I have just been to see a tool-rental firm that hires to councils, farms and small contractors. Their customers keep asking for something to clear banks that are too steep or too rough for a ride-on. They want a remote-controlled tracked flail mower with a diesel engine, and would take most of a run of 300 a year.

**Cutting.** 800 mm wide. Height settable from 30 to 180 mm without tools. Tall growth is pushed over first, with up to 500 N against the front of the machine. Hirers hit stones and stumps, so the yard must be able to change blades with hand tools and the rotor in place.

**Ground.** All day on slopes of 10 degrees, and passes of a few minutes on banks of 30. At least 3.5 km/h on the flat, with 1,600 W installed for travel. A working day must not be interrupted by mains charging. The yard's chargers and test gear are 24 V, so any electrics must match.

**Control.** The operator stands up to 100 m away. If the signal drops out, or someone presses stop, travel and engine must both stop. The control that engages the rotor must stand a 200 N pull, because hirers are not gentle.

**Transport.** It goes on their existing trailers: 1.8 m of bed, 1.2 m between the sides, 1.0 m under the cover, 420 kg payload.

**Surroundings.** Wet grass, dust and flying stones, then a hose-down after each hire. Guards on moving drives should meet ISO 13857, as the firm answers for people who have never used such a machine.

**Price.** Middle of the market. They compare purchase price first and repair bills second, so plain repairs with common spares matter more than looks.

**Design reasoning**

I start with a mass budget of 350 kg. Adding up the groups gives more: hull, cage and box 88, tracks and wheels 80, head and cradle 61, rotor 17, engine 50, gearmotors 27, electrics 21, belt drives 29, so 373 kg. I size the track drives for the heavier figure.

**A head that lifts without slackening its belts**

The rotor needs nearly all that a small diesel gives: 22 N m at 3600 rpm, or 8.3 kW. An electric rotor would draw about 345 A at 24 V, so the rotor gets belts. The tracks need little power but separate control of each side, so they get electric motors. Hydraulics would add a pump, tank, cooler and hoses for 1.6 kW.

The belts must survive a change of cutting height. With the engine fixed in the hull and only the head hinged, the distance from crankshaft to cross shaft changes by about 38 mm over the lift, which is some 77 mm of belt. Hinging the head on the cross shaft cures that, but the rotor hangs only 366 mm from it, so the hood would tip 38 degrees. I put head, generator and engine on one rocking cradle instead. No belt length changes, and the whole lift takes 20 degrees. The price is that the engine leans with the head, from 3.8 degrees forward to 16.3 back.

The cradle turns on two flanged bushes high in the hull. An M16 screw in the nose carries its front, about 1.4 kN, between two trunnions, so the screw isn't bent. It needs 29 turns of an 80 mm knob. At a friction of 0.12 the thread takes about 2 N m, plus the drag of a disc spring that stops it creeping. The blade tips then run from 22 to 200 mm above the ground, and the skids 18 to 20 mm below them.

**Rotor and clutch**

Two B belts run from a 125 mm pulley to a 160 mm one on the cross shaft, and two more go at 1:1 to the rotor. That gives 2810 rpm, 28 N m and 48 m/s at the tips. Sixteen stations, 50 mm apart on an 80 x 4 tube, carry two bent blades each. Neighbouring blades overlap by about 1 mm and sweep 801 mm. Blades are hardened C45, ground on both edges so they can be turned round. Every M10 flail bolt has its head toward the rotor's middle, so it draws out inside the hood. Rotor and cross shaft run in common UCF206 flange units.

A centrifugal clutch would spin the rotor whenever the engine revs for the alternator, also on the trailer ramp. I use an idler on a swinging arm, pulled by a hand lever through a cable and a 320 N spring, which follows the belts as they stretch. A 200 N pull at the knob puts about 350 MPa in the root of the lever's M12 thread (33 N m on 94 mm³), so that rod is cold-drawn C45.

**Tracks that hold on a bank**

Each side has an 800 W motor: 2.55 N m through a 25:1 worm reducer at 80 % gives 51 N m, with 150 N m peak. The track pulls at a radius of 95.5 mm. With a tenth of the weight as rolling drag, a 10 degree climb needs 48 N m a side and a 30 degree climb 105 N m. The first is inside the rating, the second is overload. At 120 rpm the machine travels at 4.3 km/h. An 8 N m spring brake on the motor holds it when power goes, because I don't trust the worm to lock.

At peak torque the track pulls 1.57 kN, 111 mm outside the reducer's face. I won't put that tilting moment of 174 N m on a catalogue reducer. The sprocket shaft slides into the hollow output and runs in a 6206 just behind the hub, in a carrier that shares the reducer's four bolts. That bearing takes 2.5 kN (1.57 x 167/104), against a static rating of about 11 kN. A 6 mm doubler spreads the load into the 4 mm wall.

Three rollers and an idler a side run on sealed 6204s. An M12 screw pushes the idler forward to tension the track.

**Feeding 24 V all day**

Both motors at their rating take about 83 A (1600 W / 0.8 / 24 V). A 90 A alternator on two narrow wedge belts covers that when cold, and two 20 Ah batteries carry the peaks. At full output it takes 4.5 kW from the engine (90 A x 27.6 V / 0.55), which leaves the rotor 3.8 kW on a long climb. Mowing is slower there, and a cutting trial must show whether that power is enough.

The stop button sits in the feed of the contactor, brake and fuel valve coils, so it works without software. Two processors each cut the same coils on a radio stop or lost signal. A sensor beside the clutch lever bars starting until the rotor is disengaged.

Cables reach the control box through floor grommets. Those to the cradle pass in bows with slack for every height.

**Steel for 300 a year, with a floor that drains**

This volume doesn't pay for press tools, so hull, head, guards and boxes are laser-cut, folded and welded, in mild steel and sheet. That asks for flat blanks, plain bends and room for a torch. The tracks' rollers and idlers and the pulleys for the B belts are sand-cast iron, turned where they run. Shafts, sleeves and bearing carriers are turned from bar, and cage and push bar are bent tube. Engine, gearmotors, alternator, bearings, belts, tracks and most electrics are bought.

Slots in the hull floor let clippings and water out. The control box closes on a foam gasket, with filter mats behind its 4 mm vents.

The running gear and gearmotors go into the painted hull first. The finished head and cradle are lowered in from above, then engine, belts and guards, then box, lever and cage. The tracks go on with the idlers right back and the sprockets loose. The batteries come last and lift out behind the engine.

**Against the brief**

- Cut 800 mm: met, 801. Height 30 to 180 mm without tools: met, 22 to 200.
- 500 N on the front: met. The upper push rail sees 190 MPa at mid-span with its ends taken as hinged, against 235.
- Blades changed in place with hand tools: met. Two 16 mm spanners undo each flail, from below or through the two 98 x 342 mm openings in the hood's top.
- 10 degrees all day: the drives have only 6 % in hand, so turns and tall growth on the climb take short overloads. That is 22 kg, which fuel, oil and the parts still missing may use up, so the climb must be reckoned again at the weighed mass. Missed by the engine at the highest cuts. I allow it 20 degrees for long running, so straight climbs need a cut below about 140 mm. The engine must sit 6.3 degrees further forward on its bed: 10 of lean either way plus 10 of slope makes 20. That leaves nothing in hand, so its maker must confirm the 20.
- 30 degrees for minutes: the drives have the torque, at twice their rating. The engine is beyond its 20 degrees; an oil pressure switch stops it if the pick-up runs dry. Even set forward it tilts 40 degrees (30 + 10), so it needs a sump and pick-up that its maker allows for that. To be tested, with motor heat, grip and stability.
- 3.5 km/h, 1,600 W, 24 V: met, with 4.3 km/h, 2 x 800 W and two 12 V batteries in series.
- No mains charging: not shown. Motors and controls take 86 A (83 + 3) of the alternator's 90, and heat lowers its output. Its maker's figures must show 86 A hot at 5,800 rpm, or it must be a larger one.
- 100 m of radio range, stop by button and on lost signal, hose-down: to be tested. Before the hose-down the control box needs baffled vents and sealed cable glands, as a jet can pass its filter mats and grommets.
- 200 N on the clutch lever: met with cold-drawn rod, 350 MPa against a yield of about 500.
- Trailer: met in size. 1.58 m long at the lowest cut, where the push bar leads, or 1.71 m with the longer hood, 1.00 m wide, 0.90 m high. At 373 kg dry it has 47 in hand for fuel, oil, hood, chains, covers and brake, so it must be weighed with them.
- ISO 13857: missed. The vents that cool the belts and shed chaff do comply: they are 6 mm wide, which asks for 10 mm to whatever turns behind them, and they have at least 14. At 18 mm wide they would need 120. But the guards at the engine are open on their inner side and below, gaps of over 40 mm beside the bearing tower lead to the cross pulley, and the track sprockets have no guard. The first need a back sheet, a skirt down to bed and deck and a wider tower, which have to be worked out round the cross shaft's end bolt, the clutch's pivot bolt and the swing of its idler. The sprockets need a cover that lets mud out.
- Price: not costed. Quotes and shop hours have to be added up and set against rival machines. Common spares: met for bearings, belts and most bolts, which are catalogue sizes; blades, rollers, pulleys and axle bolts are our own parts, which we must keep in stock.

Two weak spots remain. The rotor has no brake, so it runs down after a stop. It needs a spring brake on the cross shaft, with a hand release for blade changes, that closes when the stop circuit cuts its coil; torque and run-down time have to be worked out with the engine still belted to it, as a stop leaves the clutch engaged. The hood's front lip has no curtain, so that tall growth can enter, and stones can leave the same way. Chains must close that gap, but the 200 mm they need at the lowest cut would swing into the blades, 79 mm behind the lip, so hood and push bar must come 130 mm further forward. A stone-throw test at the lowest and highest cut must prove them. Hirers need a wide keep-out zone.

**Loose stones and a tilted sump**

None of this is in the model that follows yet. Back sheets, skirt, wider tower, covers, longer hood, chains, rotor brake and the control box's baffled vents and cable glands hold up its release; so do the engine's seat and sump, since it is sold for banks.

design.py (build123d, millimetres) builds the pieces and their assembly, and ends with product, the parts list, where each made piece names the folder of its shop programs. Its other words: bodies: what moves as one, the first standing still; joins: how the copies of a body hold; joints: a tree, each at 0 in the pose drawn; stops: copies that meet at the end of a range; loops: pins that close a linkage; couples: gears, screws, belts and cables; springs: their two ends; cables: drawn only; order: each copy with the way it comes from, and how far; show: about six seconds of the product at work; yearly: how many are made in a year; spec: the ratings, loads, sizes and flows of such a product; drives: what moves each axis; tools: tool points with their payload; unit: two parts of one bought reducer or screw. Part 1 of 7:

FILE: design.py
"""Remote-controlled tracked flail mower with a diesel engine, 800 mm cut.

+x is the rear and +y the machine's right. Head, generator and engine share one cradle that rocks in the
hull, so no belt changes its length with the cutting height. Sizes on the cradle are (u, w): to the rear
and upward from a datum under the generator, with the cradle level.
"""
import math

from build123d import *


# Clearance holes and bought fasteners
CLEAR = {3: 3.4, 4: 4.5, 5: 5.5, 6: 6.6, 8: 9, 10: 11, 12: 13, 16: 17, 20: 20.5}
PITCH = {3: 0.5, 4: 0.7, 5: 0.8, 6: 1, 8: 1.25, 10: 1.5, 12: 1.75, 16: 2, 20: 2.5}
HEXAGON = {8: (13, 5.3, 6.8), 10: (16, 6.4, 8.4), 12: (18, 7.5, 10.8), 16: (24, 10, 14.8), 20: (30, 12.5, 18)}  # flats, head, nut
FLANGED = {5: (8, 5.4, 11.8, 1), 6: (10, 6.6, 14.2, 1.1), 8: (13, 8.1, 18, 1.2), 10: (15, 9.2, 22.3, 1.5)}  # DIN 6921: flats, head, flange, edge
ROUND_HEAD = {3: (5.6, 2.4), 4: (8, 3.1), 5: (8.5, 5)}
CLINCH = {3: (4.2, 6.3, 1.5), 4: (5.4, 7.9, 2), 5: (6.4, 8.7, 2), 6: (8.7, 11, 4)}  # self-clinching nuts: hole, body, height
CLINCH_HOLE = {d: sizes[0] for d, sizes in CLINCH.items()}
WELD_NUT, WELD_NUT_H = 14, 6.5  # M8, to DIN 928

# P-clip 10 x 12, from its data sheet
P_CLIP_D = 10  # diameter of the cable, pipe or hose that it holds
P_CLIP_W = 12  # width of the steel band
P_CLIP_T = 0.8  # thickness of the band
P_CLIP_LINER = 1.5  # thickness of the rubber under the band
P_CLIP_BEND = 1.5  # inner radius of the upper leg's bend
P_CLIP_HOLE = 5.3  # screw hole
P_CLIP_HX = 13.0  # from the bundle's axis to the screw
P_CLIP_END = 19.0  # from the bundle's axis to the legs' end
P_CLIP_RUN = 5.34  # straight rubber on the lower leg
P_CLIP_ARC = 285  # how far the rubber goes round the loop
P_CLIP_WIDE = 14.4  # width over the rubber

# Blind rivet nut M6, from its data sheet
RIVET_NUT_D = 6  # thread
RIVET_NUT_BODY = 8.9  # body diameter
RIVET_NUT_HEAD = 13  # head diameter
RIVET_NUT_HT = 1.5  # head thickness
RIVET_NUT_L = 15.5  # whole length before setting
RIVET_NUT_TL = 6.5  # threaded length, at the far end
RIVET_NUT_NECK = 7.2  # bore of the thin-walled neck
RIVET_HOLE, CLIP_LEGS, CLIP_EYE = 9, 2 * P_CLIP_T + 0.2, P_CLIP_D / 2 + P_CLIP_LINER + P_CLIP_T

# Shaft ends, all alike: 25 with a DIN 6885 key 8 x 7 and an M10 end bolt
SEAT_D, SEAT_PLAY, SEAT_SHORT = 25, 0.02, 1
KEY_W, KEY_H, KEY_L, KEY_SUNK, KEY_RISE = 8, 7, 32, 4, 3.3
KEY_SET_IN = 5  # from the shaft's end to the key
SPROCKET_KEY_L, SPROCKET_KEYS = 50, (0, 180)  # two keys share the reversing torque: 63 MPa at 150 N m
END_THREAD, END_DRILL = 24, 30
END_WASHER_D, END_WASHER_T = 36, 6

# Hull
HULL_Y, HULL_T, FLANGE_Y = 275, 4, 345
HULL_IN = HULL_Y - HULL_T
HULL_FRONT, HULL_REAR, HULL_TOP, HULL_LOW = -595, 403, 418, 100
SIDE_OUTLINE = [(HULL_FRONT, HULL_TOP), (HULL_FRONT, 140, 10), (-555, 140), (-430, HULL_LOW), (304, HULL_LOW), (HULL_REAR, 203),
                (HULL_REAR, HULL_TOP)]
# The pivot lies high and close to the engine, which so leans 16 degrees at most and keeps its silencer 30 from the boxes
PIVOT_X, PIVOT_Z, PIVOT_U, PIVOT_W, TILT = -391, 360, 111, 70, 2.5
SIDE_HOLE_D, SIDE_HOLE_XS, SIDE_HOLE_ZS = 7, (-581, -505, -430, -352), (295, 390)
CHEEK_PINS = [(x - PIVOT_X, SIDE_HOLE_ZS[1] - PIVOT_Z) for x in SIDE_HOLE_XS[2:]]  # two of the holes pin the pivot cheek for welding
SIDE_HOLES = [*[(x, z) for x in SIDE_HOLE_XS for z in SIDE_HOLE_ZS], (-578, 195)]
SEAM_X, SEAM_ZS, SEAM_W, SEAM_DEPTH = -333, (180, 408), 1, 0.3  # the seam down each side is scored by the laser
FLOOR_T, FLOOR_Z = 3, 108
FLOOR_TOP = FLOOR_Z + FLOOR_T
FLOOR_PATH = [(-589, 235), (-589, 157), (-430, FLOOR_Z), (300, FLOOR_Z), (395, 207), (395, HULL_TOP), (355, HULL_TOP)]
BEARER_X, BEARER_W, BEARER_LEG = 171, 42, 26
MEMBER_TOP, MEMBER_FLANGE, MEMBER_HOLE, MEMBER_HOLE_D = 168, 30, (-252, 136), 25  # ties the two front ribs together
DRAINS, DRAIN_L = [(-322, 84), (-105, 120)], 380  # x and width; the engine's bolts are driven through them
DOUBLER_T = 6  # spreads the sprocket's overhung load from the reducer into the wall and the rear rib
DOUBLER_OUTLINE = [(178, 126, 10), (300, 126, 20), (384, 214, 20), (384, 404, 10), (178, 404, 10)]

# Running gear
TRACK_Y, TRACK_W, TRACK_LINKS = 376, 150, 37
CARCASS, CORD, TREAD_H = 18, 13.5, 16
GUIDE_H, GUIDE_IN, GUIDE_OUT = 22, 14.5, 29
TRACK_HOLE_L, TRACK_HOLE_W = 34, 20
ROLLER_XS, ROLLER_Z, ROLLER_D, ROLLER_W = (-260, 0, 260), 102, 136, 96
ROLLER_RIM, ROLLER_WAIST = 13, 66
IDLER_X, IDLER_Z, IDLER_D, IDLER_W = -438, 128, 188, 86
IDLER_RIM, IDLER_HUB = 20, 64
IDLER_WINDOW_R, IDLER_WINDOW_TURN, CAST_DRAFT = 62, 66, 2
AXLE_D, AXLE_L, WHEEL_BORE = 20, 140, 40
AXLE_PLAY = 0.04  # as turned; with its zinc the shank is f7 and slides through the 6204s
AXLE_PLAIN, AXLE_RELIEF_D, AXLE_RELIEF, AXLE_LEAD = 111, 16.5, 4, 2  # a plain shank under both bearings and both legs of the beam
SHIM_T = 1  # shim rings, chosen from 0.5 to 2, fill the gap that each wheel and fork has in its channel
BEARING_D, BEARING_W, BEARING_SUNK, BEARING_TIGHT = 47, 14, 6, 0.02  # 6204
CLIP_GROOVE_D, CLIP_GROOVE_W, CLIP_T = 49.5, 1.85, 1.75  # DIN 472
SLEEVE_D, SLEEVE_BORE, SPACER_L = 28, 20.5, 9
SLEEVE_LAND_D, SLEEVE_LAND_L = 38, 8  # keeps a loose sleeve within 1 of the axis until the axle comes
SPROCKET_X, SPROCKET_Z, SPROCKET_T, SPROCKET_TEETH = 293, 273, 15, 10
ROOT_D, TIP_D, TOOTH_BASE, TOOTH_TIP, SPROCKET_ANGLE = 164, 216, 24, 10, -3
WINDOWS, WINDOW_R, WINDOW_W, WINDOW_ARC = 5, 59, 18, 22
SPROCKET_PCD, HUB_PILOT_D = 72, 46
HUB_D, HUB_L, HUB_FLANGE_D, HUB_FLANGE_T = 50, 60, 98, 12
HUB_Y = TRACK_Y + SPROCKET_T / 2 - HUB_L
BEAM_W, BEAM_T, BEAM_TOP, BEAM_LOW = 112, 4, 178, 70
BEAM_FRONT, BEAM_REAR, BEAM_HEEL, AXLE_SLOT_END = -497, 326, 268, -389
BEAM_NOTCH_W, BEAM_NOTCH_FRONT, BEAM_NOTCH_REAR = 80, -296, 232  # the guide lugs pass with 5 to spare when the track runs 6 aside
BEAM_IN = TRACK_Y - BEAM_W / 2
RIB_XS, RIB_T, RIB_DEPTH, RIB_LOW, RIB_TOP = (-267, -12, 185), 6, 14, 126, 285
SHELF_Z, SHELF_T, SHELF_PAST = 166, 4, 20
FORK_T, FORK_X, FORK_LOW, FORK_TOP, FORK_EYE, BRIDGE_T = 4, -356, 145, 169, 20, 10
FORK_Y, FORK_HEEL = BEAM_W / 2 - BEAM_T - SHIM_T - FORK_T / 2, 30
BRIDGE_FRONT, BRIDGE_TAIL, BRIDGE_TAIL_W = -386, -320, 40  # its tail passes between the front roller's rims
BRIDGE_NOTCH, BRIDGE_NOTCH_W, PUSH_LAP = -344, 30, 18
PUSH_T, PUSH_GUSSET, TENSION_Z, TENSION_L = 10, 28, 215, 180
CARRIER_LUG_X, TENSION_LUG_X, LUG_T, LUG_W = -150, -84, 8, 32
CARRIER_SHOULDER, CARRIER_SLOT = 56, (-225, -106)  # the idler goes 40 forward and 36 back

# Gearmotors: size 63 worm reducer, 110 frame motor and brake
GEAR_HALF, GEAR_CENTRES, GEAR_RATIO, GEAR_FACE = 56, 63, 25, 95
GEAR_SPIGOT, GEAR_PCD, GEAR_THREAD = 80, 95, 14  # side face of the NMRV063, with its M8 holes
GEAR_Y = HULL_IN - DOUBLER_T - GEAR_HALF
MOTOR_W, MOTOR_L, BRAKE_D, BRAKE_L = 110, 140, 103, 43
WORM_D, WORM_WHEEL_D, MOTOR_ROTOR_D, HOLLOW_D, REDUCER_KEY_L = 30, 95, 60, 45, 80  # the NMRV063's output is hollow: 25 H8, keyway 8

# The sprocket's shaft slides into the reducer; a 6206 in a carrier on the hull's wall locates it and takes the track's pull
CARRIER_D, CARRIER_BORE, CARRIER_FLANGE_D, CARRIER_FLANGE_T, CARRIER_SPIGOT_L, CARRIER_MOUTH = 74, 54, 114, 8, 4, 5
OUTER_D, OUTER_W, OUTER_RING_IN, OUTER_RING_OUT, OUTER_TIGHT, SHAFT_COLLAR_D = 62, 16, 52, 40.4, 0.012, 36  # the journal is m5
OUTER_GROOVE_D, OUTER_GROOVE_W, OUTER_CLIP_T, HUB_WASHER_D, HUB_WASHER_T = 65, 2.15, 2, 42, 2.5  # DIN 472 and DIN 988
OUTER_FACE = HUB_Y - HUB_WASHER_T - HULL_Y  # the bearing's outer face, from the wall

# Cage
HOOP_D, HOOP_WALL, HOOP_R, HOOP_Y, HOOP_X = 32, 2, 96, 320, -213
HOOP_FOOT, HOOP_SHOULDER, HOOP_KNEE_Z, HOOP_TOP = 280, 240, 545, 880
CROSS_TUBE_D, CROSS_TUBE_X, CROSS_TUBE_BACK = 28, 137, 9.5
FOOT_T, FOOT_W, FOOT_AHEAD, FOOT_BEHIND, FOOT_BOLT = 5, 44, 74, 28, 56

# Cradle and its height screw
LIFT_RANGE = (-6.3, 13.8)
CHEEK_T, CHEEK_W, PIVOT_BORE = 20, 90, 16.5
PIVOT_D, PIVOT_L, BUSH_D, BUSH_L, BUSH_FLANGE_D, BUSH_FLANGE_T = 25, 16, 28, 11.5, 35, 1.5
PIVOT_PLAY, PIVOT_SHIMS = 0.1, 3  # none to six shim rings a side take up what the two weldments stray
ARM_Y, ARM_T, ARM_JIG_US = 241, 10, (20, 180)
ARM_OUTLINE = [(-130, -6), (-80, -24, 40), (135, -24, 40), (478, -12, 4), (478, 28, 8), (168, 38, 20), (PIVOT_U + 22, PIVOT_W + 30, 24),
               (PIVOT_U - 22, PIVOT_W + 30, 24), (15, 40, 40), (-130, 36)]
ARM_IN = ARM_Y - ARM_T / 2
# The screw carries the head's 1.4 kN between two trunnions, one on a beam across the hull and one in the cradle's arms
JACK_EYE, JACK_Y, JACK_Z, JACK_THREAD = (-52, 8), -209, 239, 16
JACK_BEAM_Z, JACK_WAY, FLOOR_WAY = 185, 26, 32  # water passes under the beam, and a socket through it and the floor
JACK_T, JACK_W, JACK_GAP = 8, 48, 27  # the two brackets
TRUNNION_D, TRUNNION_L, TRUNNION_FLATS, TRUNNION_PLAY = 25, 49, 16, 0.05
THRUST_D, THRUST_H, THRUST_WASHER_T = 24, 9, 2.7  # a 51100 under the collar halves the effort at the knob
JACK_COLLAR_D, JACK_TIP_D, JACK_TOP_D, JACK_NUT_D, JACK_NUT_L = 22, 10, 12, 35, 78
SCREW_SPRING_H = 1.05  # 1.35 when free: the lock nut is run up until it is flat and turned back 60 degrees
INNER_ARM_Y, INNER_ARM_T, INNER_ARM_HALF = 2 * JACK_Y + ARM_Y, 8, 24  # carries the nut's other end, so the screw isn't bent
INNER_ARM_JIG_US = (-100, 60)
KNOB_UP, KNOB_D, KNOB_H, KNOB_HUB, KNOB_SEAT, KNOB_PIN_D, KNOB_PIN_UP = 132, 80, 40, 28, 26, 4, 12
DECK_W, DECK_T, DECK_REAR, DECK_NOTCH = 20, 4, 86, (48, 16)  # the notch clears the height nut
DECK_IDLER_NOTCH = (24, 122)  # the clutch idler drops behind this corner
BED_T, BED_HALF, BED_LIP = 6, 162, 32

# Flail head
HEAD_Y, PLATE_T, HOOD_T = 415, 5, 3
PLATE_OUT = HEAD_Y + PLATE_T
ROTOR_U, ROTOR_W = -387, -72
CROSS_U, CROSS_W = -143, 201
PLATE_FRONT = [(-177, -16), (-177, -124, 3), (-408, -275, 160), (-630, -42, 6), (-630, 2, 5), (-596, 7, 4), (-543, 148, 210)]
LEFT_PLATE_REAR = [(-228, 148, 35), (-173, 102, 3), (-113, 102, 9), (-113, 26, 3), (-124, 20), (-124, -16, 2)]
RIGHT_PLATE_REAR = [(-245, 148, 20), (-203, 259, 10), (-85, 259, 10), (-85, 45, 8), (-112, 2), (-124, -16, 2)]
ROTOR_SLOT_W = 52
HOOD_PATH = [(-180, -46), (-180, 38), (-272, 140), (-445, 140), (-590, -5), (-626, -5), (-626, -36)]
HOOD_TOP = 140
# Tabs of the hood stand in slots of the end plates and are welded there: middle of each, and the angle of its sheet
HOOD_TABS = [((HOOD_PATH[1][0] - HOOD_T / 2, 14), 90), ((-405, HOOD_TOP - HOOD_T / 2), 0), ((-606, HOOD_PATH[4][1] - HOOD_T / 2), 0)]
HOOD_TAB_L, TAB_SLOT_PLAY = 18, 0.6
REAR_BEAM_U, REAR_BEAM_W, REAR_BEAM, REAR_BEAM_WALL = -155, 15, 50, 3
REAR_BEAM_TOP = REAR_BEAM_W + REAR_BEAM / 2
PANEL_U, PANEL_L, PANEL_BODY, PANEL_BRIM, PANEL_H, PANEL_T = -361, 372, 118, 19, 20, 1.5
PANEL_YS, PANEL_SCREW_U, PANEL_SCREW_Y = (-187, 187), 70, 150
FLAP_T, FLAP_TOP, FLAP_LOW, FLAP_BOLT_W, FLAP_YS = 5, -16, -132, -32, (-370, -185, 0, 185, 370)
FLAP_SLITS, FLAP_SLIT_W = (-135, 135), 10
STRIP_T, STRIP_W = 3, 26
SKID_T, SKID_W, SKID_Y = 5, 60, 438
SKID_PATH = [(-643, -3), (-643, -62, 70), (-560, -176, 200), (-385, -277, 170), (-204, -187, 6), (-183, -164)]
SKID_TABS = [(1, 0.4, 40), (2, 0.3, 40), (3, 0.74, 48)]  # run of the skid, share along it, height of the bolt over the strip
TAB_W, TAB_T = 28, 5
SKID_HOLE_D, SKID_HOLE_W = 8, -18
BAR_D, BAR_WALL, BAR_R, BAR_LEAN, BAR_H, BAR_PAST = 25, 2, 60, 28, 350, 4
RAIL_D, RAIL_HEIGHTS, RAIL_BACK = 22, (132, 242), 7.5
SOCKET_U, SOCKET_W, SOCKET, SOCKET_WALL, SOCKET_L, SOCKET_BOLTS = -477, 22, 35, 4, 85, (16, 68)
BAR_Y = PLATE_OUT + SOCKET / 2

# Rotor
TUBE_D, TUBE_WALL, TUBE_Y = 80, 4, 396
WRAP_DISC_D, WRAP_DISC_T, WRAP_PILOT_L, INNER_DISC_T = 100, 4, 8, 12
DISC_FIT, DISC_BORE, DISC_VENT_R, DISC_VENT_D = TUBE_D - 2 * TUBE_WALL - 0.2, 35.1, 27, 5
INNER_DISC_Y, PLUG_D, PLUGS = 300, 12, 4  # each inner disc is plug-welded through the tube, between two stations
LUG_SPOT_D, LUG_SPOT_DEPTH = 5, 0.3  # a spot at each station takes the point of the jig that holds a pair of lugs
WEIGHT_Y, WEIGHT_T, WEIGHT_H, WEIGHT_ARC, WEIGHT_ANGLE = 350, 6, 10, 40, 80
STUB_D, STUB_IN, STUB_SHOULDER, JOURNAL_D, CENTRE_D = 35, 288, 416, 30, 6
STATIONS, STATION_PITCH, PAIR_TURN, ROTOR_ANGLE = 16, 50, 45, 80  # opposed pairs in a double helix: forces and couples cancel
SWING_R, EAR_T, EAR_R, EAR_FOOT, EAR_GAP = 68, 6, 15, 40, 9
FLAIL_BUSH_D, FLAIL_BUSH_L = 16, EAR_GAP - 0.3  # it slides in between the coated lugs, and its bolt draws them onto it
BLADE_T, BLADE_W, BLADE_KNEE, BLADE_LEG, BLADE_BEND, BLADE_BEVEL, BLADE_LAND = 4, 35, 66, 36, 38, 30, 0.5
COVER_T, STUD_L = 10, 45

# Flange bearing units UCF206
UNIT_W, UNIT_BOLTS, UNIT_FLANGE, UNIT_HUB_D, UNIT_HUB_H = 108, 83, 14, 68, 31
UNIT_RING_D, UNIT_RING_LOW, UNIT_RING_TOP, UNIT_GRUB_Z = 39.7, 2.1, 40.2, 35.2
CAP_D, CAP_TOP, CAP_BARB = 72, 50, 0.4

# Engine and generator
CRANK_U, CRANK_W, CRANK_D, ENGINE_FOOT, ENGINE_FOOT_T = 316, 150, 35, 155, 15
ENGINE_HOLES = [(x, y) for x in (-125, 125) for y in (-40, 60)]
BED_TOP = CRANK_W - ENGINE_FOOT
BLOCK_LEFT, BLOCK_RIGHT = -75, 80
BLOCK_OUTLINE = [(-100, -140), (100, -140), (100, -95), (128, -50, 30), (128, 70, 30), (72, 120), (-72, 120), (-128, 70, 30),
                 (-128, -50, 30), (-100, -95)]
SHROUD_Y, RECOIL_Y, RECOIL_D, RECOIL_BOLT_R, FLYWHEEL_D = -165, -225, 206, 114, 220
SHROUD_ROWS = [(BLOCK_LEFT, 0), (-100, 0.02), (-124, 0.14), (-146, 0.42), (-159, 0.75), (SHROUD_Y, 1)]  # y, share drawn in toward the recoil starter
SHROUD_BOLTS, SHROUD_BOLT_Y = [(-162, 77), (130, 126), (-108, -92), (112, -88)], -140
SHROUD_OUTLINE = [(-150, -148, 135), (150, -148, 135), (166, 15, 30), (196, 76, 40), (135, 148, 90), (80, 182, 30), (70, 215, 25),
                  (-62, 215, 25),
                  (-122, 118, 60), (-178, 88, 25), (-176, 20, 60)]
TANK_OUTLINE = [(-228, 165, 30), (-135, 153, 30), (-93, 222, 40), (-93, 326, 26), (-224, 333, 26)]
TANK_HALF, TANK_SEAM_X, FILLER_X = 110, -126, -179
CLEANER_X, CLEANER_Y, CLEANER_D, CLEANER_LOW, CLEANER_TOP = 17, -195, 136, 132, 300
SILENCER_X, SILENCER_Z, SILENCER_D, SILENCER_HALF = 174, 242, 134, 122
SHIELD_D, SHIELD_ARC, SHIELD_HALF = 142, (-40, 130), 112  # the heat shield covers the silencer's top and the side toward the boxes
SHIELD_BOLT_ANGLES, SHIELD_BOLT_Y = (60, 120), 66
STARTER_X, STARTER_Z, STARTER_D = 168, 62, 76
GEN_U, GEN_W, GEN_D, GEN_BACK, GEN_FACE = -25, 100, 130, -95, 75
GEN_PIVOT_R, GEN_EAR_R, GEN_SWING = 66, 78, (-13, 28)  # it swings on its lower bolt: 15 toward the engine and 31 away from it
GEN_STRAP_W, GEN_STRAP_T, GEN_POST_W, GEN_POST_U, GEN_BRACKET_T = 22, 6, 26, -126, 8
GEN_TOE_W, GEN_TERMINAL = 34, (-34, -38)  # bracket and stay are welded to the rear beam up to this height
GEN_COVER_US, GEN_COVER_TOP, GEN_COVER_R, GEN_COVER_T, GEN_COVER_YS, GEN_COVER_FOOT = (-126, 60), 175, 62, 2, (-120, 52), 26
GEN_GUARD_YS, GEN_GUARD_NOSE, GEN_GUARD_TAIL_R, GEN_GUARD_FOOT = (94, 123), (-54, 94, 52), 74, 22

# Belt drives: ISO 4183 grooves; pulleys by their pitch diameter
# Each section: pitch width, belt's height, groove's depth, top over the pitch line, largest pulley with the narrow groove
B_SECTION, SPZ_SECTION = (14, 11, 15, 4, 190), (8.5, 8, 11, 2, 80)
NARROW_GROOVE, WIDE_GROOVE, GROOVE_PITCH, PULLEY_W = 34, 38, 19, 44
PULLEY_HUB, PULLEY_RIM, PULLEY_DISH = 46, 21, 30
CROSS_PULLEY_D, DRIVE_PULLEY_D, GEN_PULLEY_D = 160, 125, 80
PULLEY_RINGS, PULLEY_STEP, PULLER_R, PULLER_HOLE = (62, 130), 0.8, 24, (6, 10)  # the cross pulley's face
FIRST_Y, SECOND_Y, GEN_BELT_Y = 152, 488, 108  # middles of the three drives
ENGINE_PULLEY_IN = 98
# Two narrow wedge belts drive the generator; they run between the engine's cover screws and the clutch idler's bolt
GEN_GROOVE_PITCH, GEN_PULLEY_W, GEN_NUT_H = 12, 28, 5
ENGINE_PULLEY_SKIRT = ENGINE_PULLEY_IN - GEN_BELT_Y + GEN_PULLEY_W / 2  # its rim stands past its hub, toward the engine
TOWER_Y, TOWER_T = 222, 8
SHAFT_TUBE_D, SHAFT_TUBE_WALL, SHAFT_TUBE_L, SHAFT_FLANGE_T = 80, 2, 136, 3
JOCKEY_D, JOCKEY_CORE, POST_BORE = 100, 22, 10.2  # the largest head idler that has travel between the guard and the tight run
# The clutch: the cable pulls the arm through a spring, so the idler presses with a force and follows the belts as they stretch
CLUTCH_WHEEL_D, CLUTCH_IDLER, CLUTCH_PIVOT = 125, (102, 120), (200, 48)
CLUTCH_EYE_R, CLUTCH_EYE_ANGLE, CLUTCH_TAIL_R, CLUTCH_THROW = 52, 68, 30, 28  # the throw gives 28 of slack; 34 can be taken up
POST_Y, POST_T, CLUTCH_ARM_Y, CLUTCH_ARM_T, CLUTCH_COLLAR = 176, 6, 190, 8, 3
CLUTCH_HUB_D, CLUTCH_HUB_L, CLUTCH_BUSH_D, CLUTCH_PIN_D = 28, 25, 18, 16
CLUTCH_SPRING = {"wire": 3, "outer": 21, "active_coils": 12, "free_length": 72, "fitted_length": 99}  # 11.8 N/mm, 320 N
RETURN_SPRING = {"wire": 1.6, "outer": 16, "active_coils": 12, "free_length": 50, "fitted_length": 75}  # 1.9 N/mm, 47 N
HOOK_ARC, HOOK_HOLE, SPRING_LUG_W, CABLE_EYE_D, CABLE_EYE_T, CABLE_EYE_L = 240, 6, 16, 12, 3, 18
KEEPER_R, KEEPER_ANGLES, KEEPER_D, KEEPER_L = 74, (-100, 70), 8, 44  # they hold the slack belts clear of the engine's grooves
STOP_T, STOP_W, STOP_REACH, STOP_U = 5, 24, 28, 378
ADJUSTER_L, ADJUSTER_HEAD, ADJUSTER_INS = 45, 14, (25, 19)  # cable adjusters M8: thread, head, tips past their stops; they tighten by 18 and 12
HEAD_IDLER, HEAD_IDLER_SLOT = (-250, 28), (-283, -244)  # the slot takes up 30 of belt and gives 4 of slack
HEAD_POST_D, HEAD_WASHER_T, HEAD_SCREW_L, HEAD_SCREW_OUT, HEAD_LUG_U = 30, 3, 160, 18, -138
GUARD_T = 2
FIRST_GUARD_YS, FIRST_GUARD_NOSE, FIRST_GUARD_TAIL_R, FIRST_GUARD_CUT = (125, 214), (-163, 200, 102), 80, 92
NOSE_T, NOSE_KNEE_W, NOSE_BOLT_W, NOSE_LAP = 3, 150, 181, 15  # the guard's front leg stays on the beam, so the guard lifts straight off
GUARD_LEG_Y, GUARD_LEG_TOP, GUARD_FOOT = 182, 110, 28  # the clutch cable passes beside the rear leg
SECOND_GUARD_YS, SECOND_GUARD_R, GUARD_NOTCH_W = (PLATE_OUT + GUARD_T + 1, 530), 95, 26
GUARD_BACK_LOW = 108  # down to here a sheet under the cross shaft's bearing closes the guard where it overhangs the end plate
GUARD_VENT, GUARD_ARROW_R, GUARD_ARROW_ARC, GUARD_ARROW_HEAD = 6, 52, 145, 18  # vents so narrow need 10 to what turns behind them
GUARD_TABS, GUARD_TAB_R, GUARD_TAB_T, GUARD_TAB_W = [(293, -1), (293, 1), (72, 1)], 118, 3, 30  # along the guard, side

# Clutch lever: it swings on a rod end, and goes sideways into a notch of its quadrant to hold the belts tight
LEVER_X, LEVER_Y, LEVER_Z, LEVER_L, LEVER_D = 215, 309, 448, 220, 12
LEVER_LEAN, LEVER_THROW, LEVER_PAST, LEVER_GATE = 40, 62, 2, 7.5  # in the notch; forward, back and sideways from there
LEVER_ROOT, LEVER_THREAD_END, LEVER_THREAD, LEVER_BORE, LEVER_SPACER_D = 30, 67, 20, 12.2, 18
BLOCK_T, BLOCK_H, BLOCK_HALF, BLOCK_EYE, BLOCK_EAR, WIRE_SLOT, WIRE_SLOT_LOW = 20, 8, 12, (-19, 53), 8, 6, 43  # on the rod
NIPPLE_D, NIPPLE_HOLE, WIRE_D = 8, 8.2, 2  # the cable's barrel swivels in the block, parallel to the lever's pivot
QUADRANT_XS, QUADRANT_T, QUADRANT_TOP, QUADRANT_DEEP = (140, 302), 4, 520, 54
QUADRANT_BOLTS, QUADRANT_BOLT_Y = (180, 286), 310
QUADRANT_IN, QUADRANT_STOP_Z = FLANGE_Y - QUADRANT_T, 492
SENSOR_X, SENSOR_Z, SENSOR_D, SENSOR_L = 155, 470, 8, 40
FLAG_X, FLAG_H, SENSOR_GAP = 179, 20, 1  # at "off" the block's flat flag stands square to the sensor, which is sure to 1.6
SENSOR_TIP = FLAG_X - SENSOR_GAP
THROTTLE_X, THROTTLE_Z, THROTTLE_SCREWS = 280, 481, [(-12, -19), (12, -19)]
THROTTLE_XS, THROTTLE_ZS, THROTTLE_OUT, THROTTLE_T, THROTTLE_NOTCH = (232, 301), (443, 513), 18, 2, (21, 28)  # its bracket
AERIAL_X, AERIAL_Y = -53, 312

# Female rod end M12, from its data sheet
ROD_END_FEMALE_D = 12  # bore in the ball (H7)
ROD_END_FEMALE_TH = 12  # thread
ROD_END_FEMALE_B = 16  # ball width
ROD_END_FEMALE_C = 12  # eye width
ROD_END_FEMALE_HEAD = 30  # eye diameter
ROD_END_FEMALE_BALL = 22.23  # ball diameter
ROD_END_FEMALE_H = 50  # ball's centre to the end of the shank
ROD_END_FEMALE_TL = 22  # thread length
ROD_END_FEMALE_NECK = 17.5  # shank diameter
ROD_END_FEMALE_AF = 19  # hexagon across flats
ROD_END_FEMALE_HEX = 6.5  # hexagon length

# Control box, tool box and lid
BOX_FRONT, BOX_REAR, BOX_Y, BOX_T, BOX_TOP, BOX_LIP = 171, 403, 275, 2, 514, 20
BOX_FLOOR = HULL_TOP + BOX_T
SIDE_LIP, GASKET_T, GASKET_SQUEEZED = 14, 2.4, 1.6  # washers in the gasket set its squeeze
TOOL_LOW = BOX_TOP + GASKET_SQUEEZED
VENT_YS, VENT_ZS, VENT_L, VENT_H = (170, 220), range(450, 491, 10), 44, 4
FILTER, HEAT_MAT = (6, 104, 52), (3, 280, 82)  # behind the vents, and behind the wall that faces the silencer
DRIP_T, DRIP_HALF, DRIP_LEG, DRIP_OUT, SEAM_SCREW_Y, SEAM_SCREW_Z = 1, 250, 20, 13, 195, 502
BOX_BOLTS = [(x, y) for x in (200, 373) for y in (-250, 250)]
TOOL_BOLTS = [(x, y) for x in (BOX_FRONT + 13, BOX_REAR - 13) for y in (-200, 200)]
TOOL_FRONT, TOOL_REAR, TOOL_T, TOOL_TOP, CREASE_X, LID_SLOPE = 165, 405, 1.5, 598.5, 289, 13.5
LID_T, LID_GAP, LID_SKIRT, LID_OPEN = 1.5, 2, 15, 100
HINGE_X, HINGE_Z, HINGE_YS, HINGE_L = 157.5, 581, (-160, 160), 50
HANDLE_DOWN, HANDLE_SPAN = 98, 96
CATCH_DOWN, CATCH_D, CATCH_H, CATCH_T, CATCH_W, CATCH_LEG = 98, 20, 7, 2, 30, 24
SWITCH_Z, INLET_X, DISPLAY_X, STOP_X, KEY_X = 479, 223, 276, 324, 369
SWITCH_HOLE, DISPLAY_HOLE, INLET_HOLE, INLET_SCREWS = 22.3, 28.3, 24, 40

# Electrics
BATTERY, BATTERY_X, PAD_T, PAD_SQUEEZED = (181, 77, 167), 151, 6, 4  # they lie across, so that each lifts out behind the engine
TRAY_T, STRAP_W, STRAP_BOLT_Y, BATTERY_PLAY = 2, 40, 110, 0.5
BATTERY_Z = FLOOR_TOP + TRAY_T + PAD_SQUEEZED
STRAP_HALF, STRAP_TOP, STRAP_TOE = BATTERY[0] / 2 + TRAY_T + BATTERY_PLAY, BATTERY[2] + PAD_SQUEEZED + 2 * TRAY_T, STRAP_BOLT_Y + 12
DRIVER, DRIVERS, DRIVER_HOLES = (124, 96, 46), [(290, 62), (290, 178)], (138, 76)
CONTACTOR_AT, FUSE_AT, BREAKERS_AT, RECEIVER_AT, RELAY_AT = (345, -88), (246, -73), (256, -106), (362, -200), (362, -135)
FOOT_HOLES, FUSE_HOLES, NUT_ROOM = 64, 98, 12  # between the two feet of contactor, breaker block and receiver, and of the fuse holder
FUSE_L, FUSE_STUDS, FUSE_SEAT = 68.6, 50.8, 18  # a MEGA fuse on its two M8 studs
GROMMETS, GROMMET_HOLE = [(242, -28), (322, -28)], 40
FLOOR_CLIPS, DECK_CLIP, ENGINE_CLIP, BED_CLIP = [(60, 130), (60, 99)], (30, -142), (108, 0), (-112, 19)  # screws of the cable clips
POST_FUSE_REACH = 34
BOARD_AT, BOARD_L, BOARD_W, BOARD_T, BOARD_HOLES = (258, -165), 120, 84, 1.6, (110, 74)
BOARD_PLUGS = {"supply": (-40, 35), "left brake": (-24.5, 35), "right brake": (-9, 35), "fuel valve": (6.5, 35), "contactor": (22, 35),
               "starter relay": (37.5, 35),
               "voltmeter": (-4, -35), "stop button": (14, -35), "key switch": (35, -35), "receiver": (54, -16), "left driver": (54, 1),
               "right driver": (54, 17), "clutch sensor": (-54, 0), "oil switch": (-54, -15)}
STANDOFF_D, STANDOFF_H = 4.2, 10

ABOVE = (Align.CENTER, Align.CENTER, Align.MIN)
FAR = 2000
SIDES = (-1, 1)


# ---------------------------------------------------------------- sketch tools
def radial(radius, angle, centre=(0, 0)):
    return centre[0] + radius * math.cos(math.radians(angle)), centre[1] + radius * math.sin(math.radians(angle))


def corner_edges(points, closed):
    """Lines through (x, y) points, with an arc wherever a point has a radius as its third number."""
    spots, runs = [Vector(p[0], p[1]) for p in points], []
    for k, point in enumerate(points):
        if len(point) < 3 or not point[2]:
            runs.append([spots[k]])
            continue
        back, on = (spots[k - 1] - spots[k]).normalized(), (spots[(k + 1) % len(spots)] - spots[k]).normalized()
        half = math.radians(back.get_angle(on)) / 2
        reach, rise = point[2] / math.tan(half), point[2] / math.sin(half) - point[2]
        runs.append([spots[k] + back * reach, spots[k] + (back + on).normalized() * rise, spots[k] + on * reach])
    edges = []
    for k, run in enumerate(runs):
        if len(run) == 3:
            edges.append(Edge.make_three_point_arc(*run))
        following = runs[(k + 1) % len(runs)][0]
        if (closed or k + 1 < len(runs)) and (following - run[-1]).length > 1e-6:
            edges.append(Edge.make_line(run[-1], following))
    return edges


def upward(face):
    return face if face.normal_at().Z > 0 else -face


def outline(points):
    return upward(Face(Wire(corner_edges(points, True))))


def bent(path, t):
    """Section of a bent sheet, t thick to the left of its path (to the right if negative).
    A corner's third number is its inside radius, one thickness if left out."""
    spots = [Vector(p[0], p[1]) for p in path]
    ways = [(b - a).normalized() for a, b in zip(spots, spots[1:])]
    lefts = [Vector(-way.Y, way.X) for way in ways]
    near, far = [], []
    for k, spot in enumerate(spots):
        before, after = lefts[max(k - 1, 0)], lefts[min(k, len(lefts) - 1)]
        other = spot + (before + after) * (t / (1 + before.dot(after)))
        radii = (0, 0)
        if 0 < k < len(ways):
            inside = path[k][2] if len(path[k]) > 2 else abs(t)
            radii = (inside + abs(t), inside) if ways[k - 1].cross(ways[k]).Z * t > 0 else (inside, inside + abs(t))
        near.append((spot.X, spot.Y, radii[0]))
        far.append((other.X, other.Y, radii[1]))
    return outline(near + far[::-1])


def run_angle(a, b):
    """Direction of a belt from wheel a to wheel b, each (x, y, radius); the radius is negative on the belt's back."""
    return math.degrees(math.atan2(b[1] - a[1], b[0] - a[0]) + math.asin((a[2] - b[2]) / math.dist(a[:2], b[:2])))


def wrap(wheels, grow=0):
    """The closed line that runs anticlockwise round the wheels, grown outward."""
    edges = []
    for k, wheel in enumerate(wheels):
        following = wheels[(k + 1) % len(wheels)]
        arrive, leave = run_angle(wheels[k - 1], wheel), run_angle(wheel, following)
        turn = (leave - arrive) % 360 if wheel[2] > 0 else -((arrive - leave) % 360)
        arc = [radial(wheel[2] + grow, arrive + share * turn - 90, wheel) for share in (0, 0.5, 1)]
        edges += [Edge.make_three_point_arc(*arc), Edge.make_line(arc[2], radial(following[2] + grow, leave - 90, following))]
    return Wire(edges)


def meeting(a, angle_a, b, angle_b):
    """Where the line through a at angle_a meets the line through b at angle_b."""
    cos, sin = radial(1, angle_b)
    along = ((b[0] - a[0]) * sin - (b[1] - a[1]) * cos) / math.sin(math.radians(angle_b - angle_a))
    return radial(along, angle_a, a)


def across_y(y):
    """The sketch plane (x, z) at this y; extrude toward +y by a negative amount."""
    return Plane.XZ.offset(-y)


def both_ends(half_section):
    """A half section (radius, z) for z >= 0, completed by its mirror image."""
    return half_section + [(p[0], -p[1], *p[2:]) for p in half_section[::-1]]


def turned(section):
    """A round piece about z from its half section (radius, z)."""
    with BuildPart() as piece:
        with BuildSketch(Plane.XZ):
            add(outline(section))
        revolve(axis=Axis.Z)
    return piece.part


# ---------------------------------------------------------------- places
def facing(point, way):
    """A place whose z points this way."""
    way = Vector(way)
    return Plane(origin=point, x_dir=(0, 1, 0) if abs(way.normalized().X) > 0.99 else Vector(1, 0, 0) - way * (way.X / way.dot(way)),
                 z_dir=way).location


def across(x, y, z, side):
    """A place whose z points across the machine, to the left (-1) or the right (1)."""
    return facing((x, y, z), (0, side, 0))


def hook_inset(spring, t):
    """How far a spring's end lies inside the middle of the hole that its hook hangs in, in a plate so thick."""
    inner = spring["outer"] / 2 - spring["wire"]
    return HOOK_HOLE / 2 - inner - spring["wire"] / 2 + math.sqrt(inner ** 2 - (t / 2) ** 2)


def square(x, z, spacing):
    return [(x + a * spacing / 2, z + b * spacing / 2) for a in SIDES for b in SIDES]


def cradle_point(u, w, lift=0):
    """(x, z) of a point of the cradle, with the head lifted so many degrees from where it stands."""
    angle = math.degrees(math.atan2(w - PIVOT_W, u - PIVOT_U))
    return radial(math.hypot(u - PIVOT_U, w - PIVOT_W), angle - TILT - lift, (PIVOT_X, PIVOT_Z))


def jack_length(lift):
    """From the height screw's foot to its nut."""
    return math.dist((JACK_X, JACK_Z), cradle_point(*JACK_EYE, lift))


def station(k):
    """Place of the k-th station on the rotor's axis, with x toward its flail."""
    return Pos(0, 0, (k - (STATIONS - 1) / 2) * STATION_PITCH) * Rot(0, 0, ROTOR_ANGLE + k // 2 * PAIR_TURN + k % 2 * 180)


def skid_tab(run, share, height):
    """Bolt centre of a skid tab, and the direction in which the tab rises from the strip."""
    a, b = SKID_PATH[run], SKID_PATH[run + 1]
    rise = math.degrees(math.atan2(b[1] - a[1], b[0] - a[0])) + 90
    return radial(SKID_T + height, rise, (a[0] + share * (b[0] - a[0]), a[1] + share * (b[1] - a[1]))), rise


def guard_tab(along, side):
    """Bolt centre of a tab of the rotor belt guard, and the direction in which its foot points."""
    return radial(GUARD_TAB_R, DRIVE_ANGLE + 90 * side, radial(along, DRIVE_ANGLE, (CROSS_U, CROSS_W))), DRIVE_ANGLE + 90 * side


CRADLE = Location((PIVOT_X, 0, PIVOT_Z), (0, TILT, 0)) * Pos(-PIVOT_U, 0, -PIVOT_W)
JACK_X = cradle_point(*JACK_EYE)[0]
DRIVE_ANGLE = math.degrees(math.atan2(ROTOR_W - CROSS_W, ROTOR_U - CROSS_U))
DRIVE_SPAN = math.hypot(ROTOR_W - CROSS_W, ROTOR_U - CROSS_U)
TRACK_WHEELS = [(SPROCKET_X, SPROCKET_Z, ROOT_D / 2), (IDLER_X, IDLER_Z, IDLER_D / 2), (ROLLER_XS[-1], ROLLER_Z, ROLLER_D / 2)]
JOCKEY_R, CLUTCH_WHEEL_R = -(JOCKEY_D / 2 + B_SECTION[3]), -(CLUTCH_WHEEL_D / 2 + B_SECTION[3])
FIRST_WHEELS = [(CRANK_U, CRANK_W, DRIVE_PULLEY_D / 2), (CROSS_U, CROSS_W, CROSS_PULLEY_D / 2), (*CLUTCH_IDLER, CLUTCH_WHEEL_R)]
SECOND_WHEELS = [(CROSS_U, CROSS_W, DRIVE_PULLEY_D / 2), (ROTOR_U, ROTOR_W, DRIVE_PULLEY_D / 2), (*HEAD_IDLER, JOCKEY_R)]
GEN_WHEELS = [(CRANK_U, CRANK_W, DRIVE_PULLEY_D / 2 + B_SECTION[3] - SPZ_SECTION[3]), (GEN_U, GEN_W, GEN_PULLEY_D / 2)]
GEN_BELT_YS = [GEN_BELT_Y + side * GEN_GROOVE_PITCH / 2 for side in SIDES]
FIRST_GUARD_TAIL = (CRANK_U, CRANK_W, FIRST_GUARD_TAIL_R)
NOSE_U, GUARD_LEG_U = FIRST_GUARD_NOSE[0] - FIRST_GUARD_NOSE[2], CRANK_U + FIRST_GUARD_TAIL_R
NOSE_BOLTS = [facing((NOSE_U, y, NOSE_BOLT_W), (-1, 0, 0)) for y in (FIRST_GUARD_YS[0] + 16, FIRST_GUARD_YS[1] - 16)]
TAIL_BOLTS = [(GUARD_LEG_U + GUARD_FOOT - 11, y) for y in (FIRST_GUARD_YS[0] + 13, GUARD_LEG_Y - 13)]
GEN_GUARD_US = (GEN_GUARD_NOSE[0] - GEN_GUARD_NOSE[2], CRANK_U + GEN_GUARD_TAIL_R)
GEN_GUARD_BOLTS = [(u + end * (GEN_GUARD_FOOT - 9), sum(GEN_GUARD_YS) / 2, w) for u, end, w in zip(GEN_GUARD_US, SIDES, (DECK_W, BED_TOP))]
GEN_COVER_SEATS = (REAR_BEAM_TOP + RIVET_NUT_HT, DECK_W)
GEN_COVER_BOLTS = [(u + end * (GEN_COVER_FOOT - 10), y, w) for u, end, w in zip(GEN_COVER_US, SIDES, GEN_COVER_SEATS)
                   for y in (GEN_COVER_YS[0] + 20, GEN_COVER_YS[1] - 20)]
CABLE_Y = CLUTCH_ARM_Y + CLUTCH_ARM_T / 2
CLUTCH_EYE, CLUTCH_TAIL = radial(CLUTCH_EYE_R, CLUTCH_EYE_ANGLE, CLUTCH_PIVOT), radial(CLUTCH_TAIL_R, -90, CLUTCH_PIVOT)
CLUTCH_HOOK_U = CLUTCH_EYE[0] + hook_inset(CLUTCH_SPRING, CLUTCH_ARM_T)
RETURN_HOOK_U = CLUTCH_TAIL[0] + hook_inset(RETURN_SPRING, CLUTCH_ARM_T)
KEEPERS = [radial(KEEPER_R, angle, (CRANK_U, CRANK_W)) for angle in KEEPER_ANGLES]

PANEL_SCREWS = [(PANEL_U + a * PANEL_SCREW_U, y + b * PANEL_SCREW_Y) for y in PANEL_YS for a in SIDES for b in SIDES]
CAGE_LEGS = [(HOOP_X + end * HOOP_FOOT, side * HOOP_Y) for side in SIDES for end in SIDES]
FLAP_U = HOOD_PATH[0][0] - HOOD_T
CROSS_ENDS = (FIRST_Y - PULLEY_W / 2 + SEAT_SHORT, SECOND_Y + PULLEY_W / 2 - SEAT_SHORT)
BOX_SCREWS = ([(x + a * DRIVER_HOLES[0] / 2, y + b * DRIVER_HOLES[1] / 2) for x, y in DRIVERS for a in SIDES for b in SIDES]
              + [(x + a * FOOT_HOLES / 2, y) for x, y in (CONTACTOR_AT, BREAKERS_AT) for a in SIDES]
              + [(FUSE_AT[0] + a * FUSE_HOLES / 2, FUSE_AT[1]) for a in SIDES]
              + [(RECEIVER_AT[0], RECEIVER_AT[1] + b * FOOT_HOLES / 2) for b in SIDES] + [(RELAY_AT[0] - 22, RELAY_AT[1])])
BOARD_POSTS = [(BOARD_AT[0] + a * BOARD_HOLES[0] / 2, BOARD_AT[1] + b * BOARD_HOLES[1] / 2) for a in SIDES for b in SIDES]
LID_SLOPE_PLANE = Plane(origin=(CREASE_X, 0, TOOL_TOP + LID_T),
                        x_dir=(math.cos(math.radians(LID_SLOPE)), 0, -math.sin(math.radians(LID_SLOPE))),
                        z_dir=(math.sin(math.radians(LID_SLOPE)), 0, math.cos(math.radians(LID_SLOPE))))


# ---------------------------------------------------------------- hull
def reducer_holes():
    """For the face of the size 63 reducer"""
    with BuildSketch() as holes:
        with Locations((SPROCKET_X, SPROCKET_Z)):
            Circle(GEAR_SPIGOT / 2 + 0.2)
            with PolarLocations(GEAR_PCD / 2, 4, 45):
                Circle(CLEAR[8] / 2)
    return holes.sketch


def make_left_side():
    with BuildPart() as side:
        with BuildSketch(Plane.YZ.offset(HULL_FRONT)):
            add(bent([(-HULL_IN, HULL_LOW), (-HULL_IN, HULL_TOP), (-FLANGE_Y, HULL_TOP)], HULL_T))
        extrude(amount=HULL_REAR - HULL_FRONT)
        fillet(side.edges().filter_by(Axis.Z).group_by(Axis.Y)[0], 15)
        with BuildSketch(Plane.XZ):
            add(outline(SIDE_OUTLINE))
        extrude(amount=FAR, mode=Mode.INTERSECT)
        with BuildSketch(Plane.XZ):
            with Locations(*SIDE_HOLES):
                Circle(SIDE_HOLE_D / 2)
            add(reducer_holes())
        extrude(amount=FAR, mode=Mode.SUBTRACT)
        with BuildSketch(Plane.XY.offset(HULL_TOP)):
            with Locations(*[(x - FOOT_BOLT, y) for x, y in CAGE_LEGS[:2]]):
                Circle(CLEAR[10] / 2)
            with Locations(*[(x, -QUADRANT_BOLT_Y) for x in QUADRANT_BOLTS]):
                Circle(CLEAR[8] / 2)
        extrude(amount=-HULL_T, mode=Mode.SUBTRACT)
        with BuildSketch(across_y(-HULL_Y)):
            with Locations((SEAM_X, sum(SEAM_ZS) / 2)):
                Rectangle(SEAM_W, SEAM_ZS[1] - SEAM_ZS[0])
        extrude(amount=SEAM_DEPTH, both=True, mode=Mode.SUBTRACT)
    return side.part


def make_right_side():
    with BuildPart() as side:
        add(make_left_side())
        mirror(about=Plane.XZ, mode=Mode.REPLACE)
    return side.part


def make_reducer_doubler():
    with BuildPart() as doubler:
        with BuildSketch(Plane.XZ):
            add(outline(DOUBLER_OUTLINE))
            add(reducer_holes(), mode=Mode.SUBTRACT)
        extrude(amount=DOUBLER_T / 2, both=True)
    return doubler.part


def make_floor():
    bow = math.degrees(math.atan2(FLOOR_PATH[2][1] - FLOOR_PATH[1][1], FLOOR_PATH[2][0] - FLOOR_PATH[1][0]))
    with BuildPart() as floor:
        with BuildSketch(Plane.XZ):
            add(bent(FLOOR_PATH, FLOOR_T))
        extrude(amount=HULL_IN, both=True)
        with BuildSketch(Plane.XY.offset(FLOOR_Z)):
            with Locations(*[(BATTERY_X, side * STRAP_BOLT_Y) for side in SIDES]):
                Circle(CLINCH_HOLE[6] / 2)
            with Locations(*FLOOR_CLIPS):
                Circle(CLINCH_HOLE[5] / 2)
            for x, width in DRAINS:  # clippings and water fall through
                with Locations((x, 0)):
                    SlotOverall(DRAIN_L, width, rotation=90)
        extrude(amount=FLOOR_T, mode=Mode.SUBTRACT)
        with BuildSketch(facing((JACK_X, JACK_Y, meeting(FLOOR_PATH[1], bow, (JACK_X, 0), 90)[1]), (0, 0, 1)) * Rot(0, -bow, 0)):
            Circle(FLOOR_WAY / 2)
        extrude(amount=FLOOR_T, mode=Mode.SUBTRACT)
        with BuildSketch(Plane.XY.offset(HULL_TOP)):
            with Locations(*BOX_BOLTS[2:]):
                Circle(CLINCH_HOLE[6] / 2)
            for x, y in BOX_SCREWS:  # notches in the rear flange clear the box's clinch nuts
                if x > FLOOR_PATH[-1][0]:
                    SlotCenterPoint((FLOOR_PATH[-1][0], y), (x, y), NUT_ROOM)
        extrude(amount=-FLOOR_T, mode=Mode.SUBTRACT)
    return floor.part


def make_box_bearer():
    with BuildPart() as bearer:
        with BuildSketch(Plane.XZ):
            add(bent([(BEARER_X + BEARER_W, HULL_TOP), (BEARER_X, HULL_TOP), (BEARER_X, HULL_TOP - BEARER_LEG)], FLOOR_T))
        extrude(amount=HULL_IN, both=True)
        with Locations(*[(x, y, HULL_TOP) for x, y in BOX_BOLTS[:2]]):
            Hole(CLINCH_HOLE[6] / 2, FLOOR_T)
        with Locations(*[(x, y, HULL_TOP) for x, y in BOX_SCREWS if x < BEARER_X + BEARER_W]):  # clears a clinch nut of the box
            Hole(NUT_ROOM / 2, FLOOR_T)
    return bearer.part


def make_cross_member():
    with BuildPart() as member:
        with BuildSketch(Plane.XZ):
            add(bent([(0, FLOOR_TOP), (0, MEMBER_TOP), (-MEMBER_FLANGE, MEMBER_TOP)], FLOOR_T))
        extrude(amount=HULL_IN, both=True)
        with BuildSketch(Plane.YZ):
            with Locations(MEMBER_HOLE):
                Circle(MEMBER_HOLE_D / 2)
        extrude(amount=-FLOOR_T, mode=Mode.SUBTRACT)
    return member.part


def make_rib():
    reach = BEAM_IN - HULL_Y
    with BuildPart() as rib:
        with BuildSketch(Plane.YZ):
            add(outline([(0, RIB_LOW), (reach, RIB_LOW), (reach, SHELF_Z), (RIB_DEPTH, SHELF_Z), (RIB_DEPTH, RIB_TOP - 20, 10),
                         (8, RIB_TOP, 3), (0, RIB_TOP)]))
        extrude(amount=RIB_T / 2, both=True)
    return rib.part


def make_shelf():
    front, rear = RIB_XS[0] - SHELF_PAST, RIB_XS[-1] + SHELF_PAST
    with BuildPart() as shelf:
        with BuildSketch():
            with Locations((front, 0)):
                Rectangle(rear - front, BEAM_IN - HULL_Y, align=Align.MIN)
            with Locations(*[(x, 0) for x in RIB_XS]):
                Rectangle(RIB_T + 0.4, 2 * RIB_DEPTH + 0.6, mode=Mode.SUBTRACT)
        extrude(amount=SHELF_T / 2, both=True)
    return shelf.part


def make_track_beam():
    half = BEAM_W / 2
    with BuildPart() as beam:
        with BuildSketch(Plane.YZ.offset(BEAM_FRONT)):
            add(bent([(half, BEAM_LOW), (half, BEAM_TOP), (-half, BEAM_TOP), (-half, BEAM_LOW)], BEAM_T))
        extrude(amount=BEAM_REAR - BEAM_FRONT)
        with BuildSketch(Plane.XZ):
            add(outline([(BEAM_FRONT, BEAM_TOP), (BEAM_FRONT, BEAM_LOW, 14), (BEAM_HEEL + 3, BEAM_LOW, 8),
                         (BEAM_REAR, BEAM_TOP - 2 * BEAM_T - 2), (BEAM_REAR, BEAM_TOP)]))
            with Locations(*[(x, ROLLER_Z) for x in ROLLER_XS]):
                Circle(CLEAR[20] / 2, mode=Mode.SUBTRACT)
            with Locations((BEAM_FRONT, IDLER_Z)):
                SlotOverall(2 * (AXLE_SLOT_END - BEAM_FRONT), CLEAR[20], mode=Mode.SUBTRACT)
        extrude(amount=BEAM_W, both=True, mode=Mode.INTERSECT)
        with BuildSketch(Plane.XY.offset(BEAM_TOP)):  # idler and sprocket pass through the web
            for end, root in ((BEAM_FRONT, BEAM_NOTCH_FRONT), (BEAM_REAR, BEAM_NOTCH_REAR)):
                with Locations((end, 0)):
                    RectangleRounded(2 * abs(root - end), BEAM_NOTCH_W, 8)
            with Locations((sum(CARRIER_SLOT) / 2, 0)):
                RectangleRounded(CARRIER_SLOT[1] - CARRIER_SLOT[0], LUG_W + 2, 2)
        extrude(amount=-BEAM_T, mode=Mode.SUBTRACT)
    return beam.part


def lug(reach, hole, width, t):
    """A plate that is welded on by its edge at z = 0, with a hole along x."""
    with BuildPart() as plate:
        with BuildSketch(Plane.YZ):
            add(outline([(-width / 2, 0), (width / 2, 0), (width / 2, reach + width / 2, width / 3),
                         (-width / 2, reach + width / 2, width / 3)]))
            with Locations((0, reach)):
                Circle(hole / 2, mode=Mode.SUBTRACT)
        extrude(amount=t / 2, both=True)
    return plate.part


def make_tension_lug():
    return lug(TENSION_Z - BEAM_TOP, CLEAR[12], LUG_W, LUG_T)


def make_head_lug():
    return lug(HEAD_SCREW_OUT, CLEAR[12], LUG_W - 2, LUG_T)


def make_cable_stop():
    return lug(STOP_REACH, CLEAR[8], STOP_W, STOP_T)


def make_spring_lug():
    return lug(CLUTCH_TAIL[1] - BED_TOP, HOOK_HOLE, SPRING_LUG_W, STOP_T)


def make_sensor_lug():
    return lug(SENSOR_Z - HULL_TOP - QUADRANT_T, CLEAR[8], STOP_W, STOP_T)


def make_pivot_cheek():
    with BuildPart() as cheek:
        with BuildSketch(Plane.XZ):
            add(upward(Face(wrap([(*CHEEK_PINS[1], 18), (*CHEEK_PINS[0], 18), (0, 0, CHEEK_W / 2)]))))
            Circle(16 / 2, mode=Mode.SUBTRACT)
            with Locations(*CHEEK_PINS):
                Circle(SIDE_HOLE_D / 2, mode=Mode.SUBTRACT)
        extrude(amount=CHEEK_T / 2, both=True)
    return cheek.part


# ---------------------------------------------------------------- running gear
def wheel_bore(width):
    """Half of a wheel's bore from its middle outward: shoulder, 6204 seat, circlip groove, lead-in."""
    seat, face = (BEARING_D - BEARING_TIGHT) / 2, width / 2
    clip = face - BEARING_SUNK
    return [(WHEEL_BORE / 2, clip - BEARING_W), (seat, clip - BEARING_W), (seat, clip), (CLIP_GROOVE_D / 2, clip),
            (CLIP_GROOVE_D / 2, clip + CLIP_GROOVE_W),
            (seat, clip + CLIP_GROOVE_W), (seat, face - 1), (seat + 0.6, face)]


ROLLER_FLANK = [(ROLLER_D / 2, ROLLER_W / 2 - ROLLER_RIM), (ROLLER_WAIST / 2, ROLLER_W / 2 - ROLLER_RIM - 6, 6)]
IDLER_FLANK = [(IDLER_HUB / 2, IDLER_W / 2), (IDLER_HUB / 2 + 2, IDLER_RIM / 2, 6)]


def windows(radius, turn=0):
    """The ring of curved slots in a sprocket or idler."""
    with BuildSketch() as ring:
        with PolarLocations(0, WINDOWS, turn):
            SlotArc(Edge.make_three_point_arc(*[radial(radius, s * WINDOW_ARC / 2) for s in (-1, 0, 1)]), WINDOW_W)
    return ring.sketch


def idler_windows():
    with BuildPart() as sand:
        extrude(windows(IDLER_WINDOW_R, IDLER_WINDOW_TURN), amount=IDLER_RIM, dir=(0, 0, 1), taper=-CAST_DRAFT)
        mirror(about=Plane.XY)
    return sand.part


def make_roller():
    rim, face = ROLLER_D / 2, ROLLER_W / 2
    return turned(both_ends(wheel_bore(ROLLER_W) + [(rim - 2, face), (rim, face - 2)] + ROLLER_FLANK))


def make_idler():
    rim, face = IDLER_D / 2, IDLER_RIM / 2
    with BuildPart() as idler:
        add(turned(both_ends(wheel_bore(IDLER_W) + IDLER_FLANK + [(rim - 2, face), (rim, face - 2)])))
        add(idler_windows(), mode=Mode.SUBTRACT)
    return idler.part


def sleeve(outside, bore, length):
    with BuildPart() as ring:
        Cylinder(outside / 2, length, align=ABOVE)
        Hole(bore / 2)
        chamfer(ring.edges().filter_by(GeomType.CIRCLE).group_by(SortBy.RADIUS)[-1], 0.5)
    return ring.part


def washer(outside, bore, t):
    with BuildPart() as ring:
        Cylinder(outside / 2, t, align=ABOVE)
        Hole(bore / 2)
    return ring.part


def between_bearings(width):
    return width - 2 * (BEARING_SUNK + BEARING_W)


def sleeve_section(length):
    """The outside of a wheel's sleeve from its middle to its top end."""
    r, land, middle = SLEEVE_D / 2, SLEEVE_LAND_D / 2, length / 2
    return [(land, middle + SLEEVE_LAND_L / 2), (r, middle + SLEEVE_LAND_L / 2 + land - r), (r, length - 0.5), (r - 0.5, length)]


def wheel_sleeve(length):
    half = sleeve_section(length) + [(SLEEVE_BORE / 2, length)]
    return turned([(r, length - z) for r, z in half[::-1]] + half)


def make_roller_sleeve():
    return wheel_sleeve(between_bearings(ROLLER_W))


def make_idler_sleeve():
    return wheel_sleeve(between_bearings(IDLER_W))


def make_axle_spacer():
    return sleeve(SLEEVE_D, SLEEVE_BORE, SPACER_L)


AXLE_R = (AXLE_D - AXLE_PLAY) / 2
AXLE_SHANK = [(AXLE_R - AXLE_LEAD, -AXLE_L), (AXLE_R, AXLE_LEAD - AXLE_L), (AXLE_R, 0)]


def make_axle_bolt():
    with BuildPart() as bolt:
        add(hexagon(HEXAGON[AXLE_D][0], 0, HEXAGON[AXLE_D][1]))
        add(turned([(0, -AXLE_L), *AXLE_SHANK, (0, 0)]))
        with Locations((0, 0, -AXLE_PLAIN - AXLE_RELIEF)):
            add(washer(2 * AXLE_D, AXLE_RELIEF_D, AXLE_RELIEF), mode=Mode.SUBTRACT)
    return bolt.part


def make_fork_cheek():
    nose = IDLER_X - FORK_EYE
    with BuildPart() as cheek:
        with BuildSketch(Plane.XZ):
            add(outline([(nose, IDLER_Z - FORK_EYE, 16), (IDLER_X + FORK_HEEL, IDLER_Z - FORK_EYE, 8), (IDLER_X + FORK_HEEL, FORK_LOW, 10),
                         (FORK_X, FORK_LOW), (FORK_X, FORK_TOP), (nose, FORK_TOP, 16)]))
            with Locations((IDLER_X, IDLER_Z)):
                Circle(CLEAR[20] / 2, mode=Mode.SUBTRACT)
        extrude(amount=FORK_T / 2, both=True)
    return cheek.part
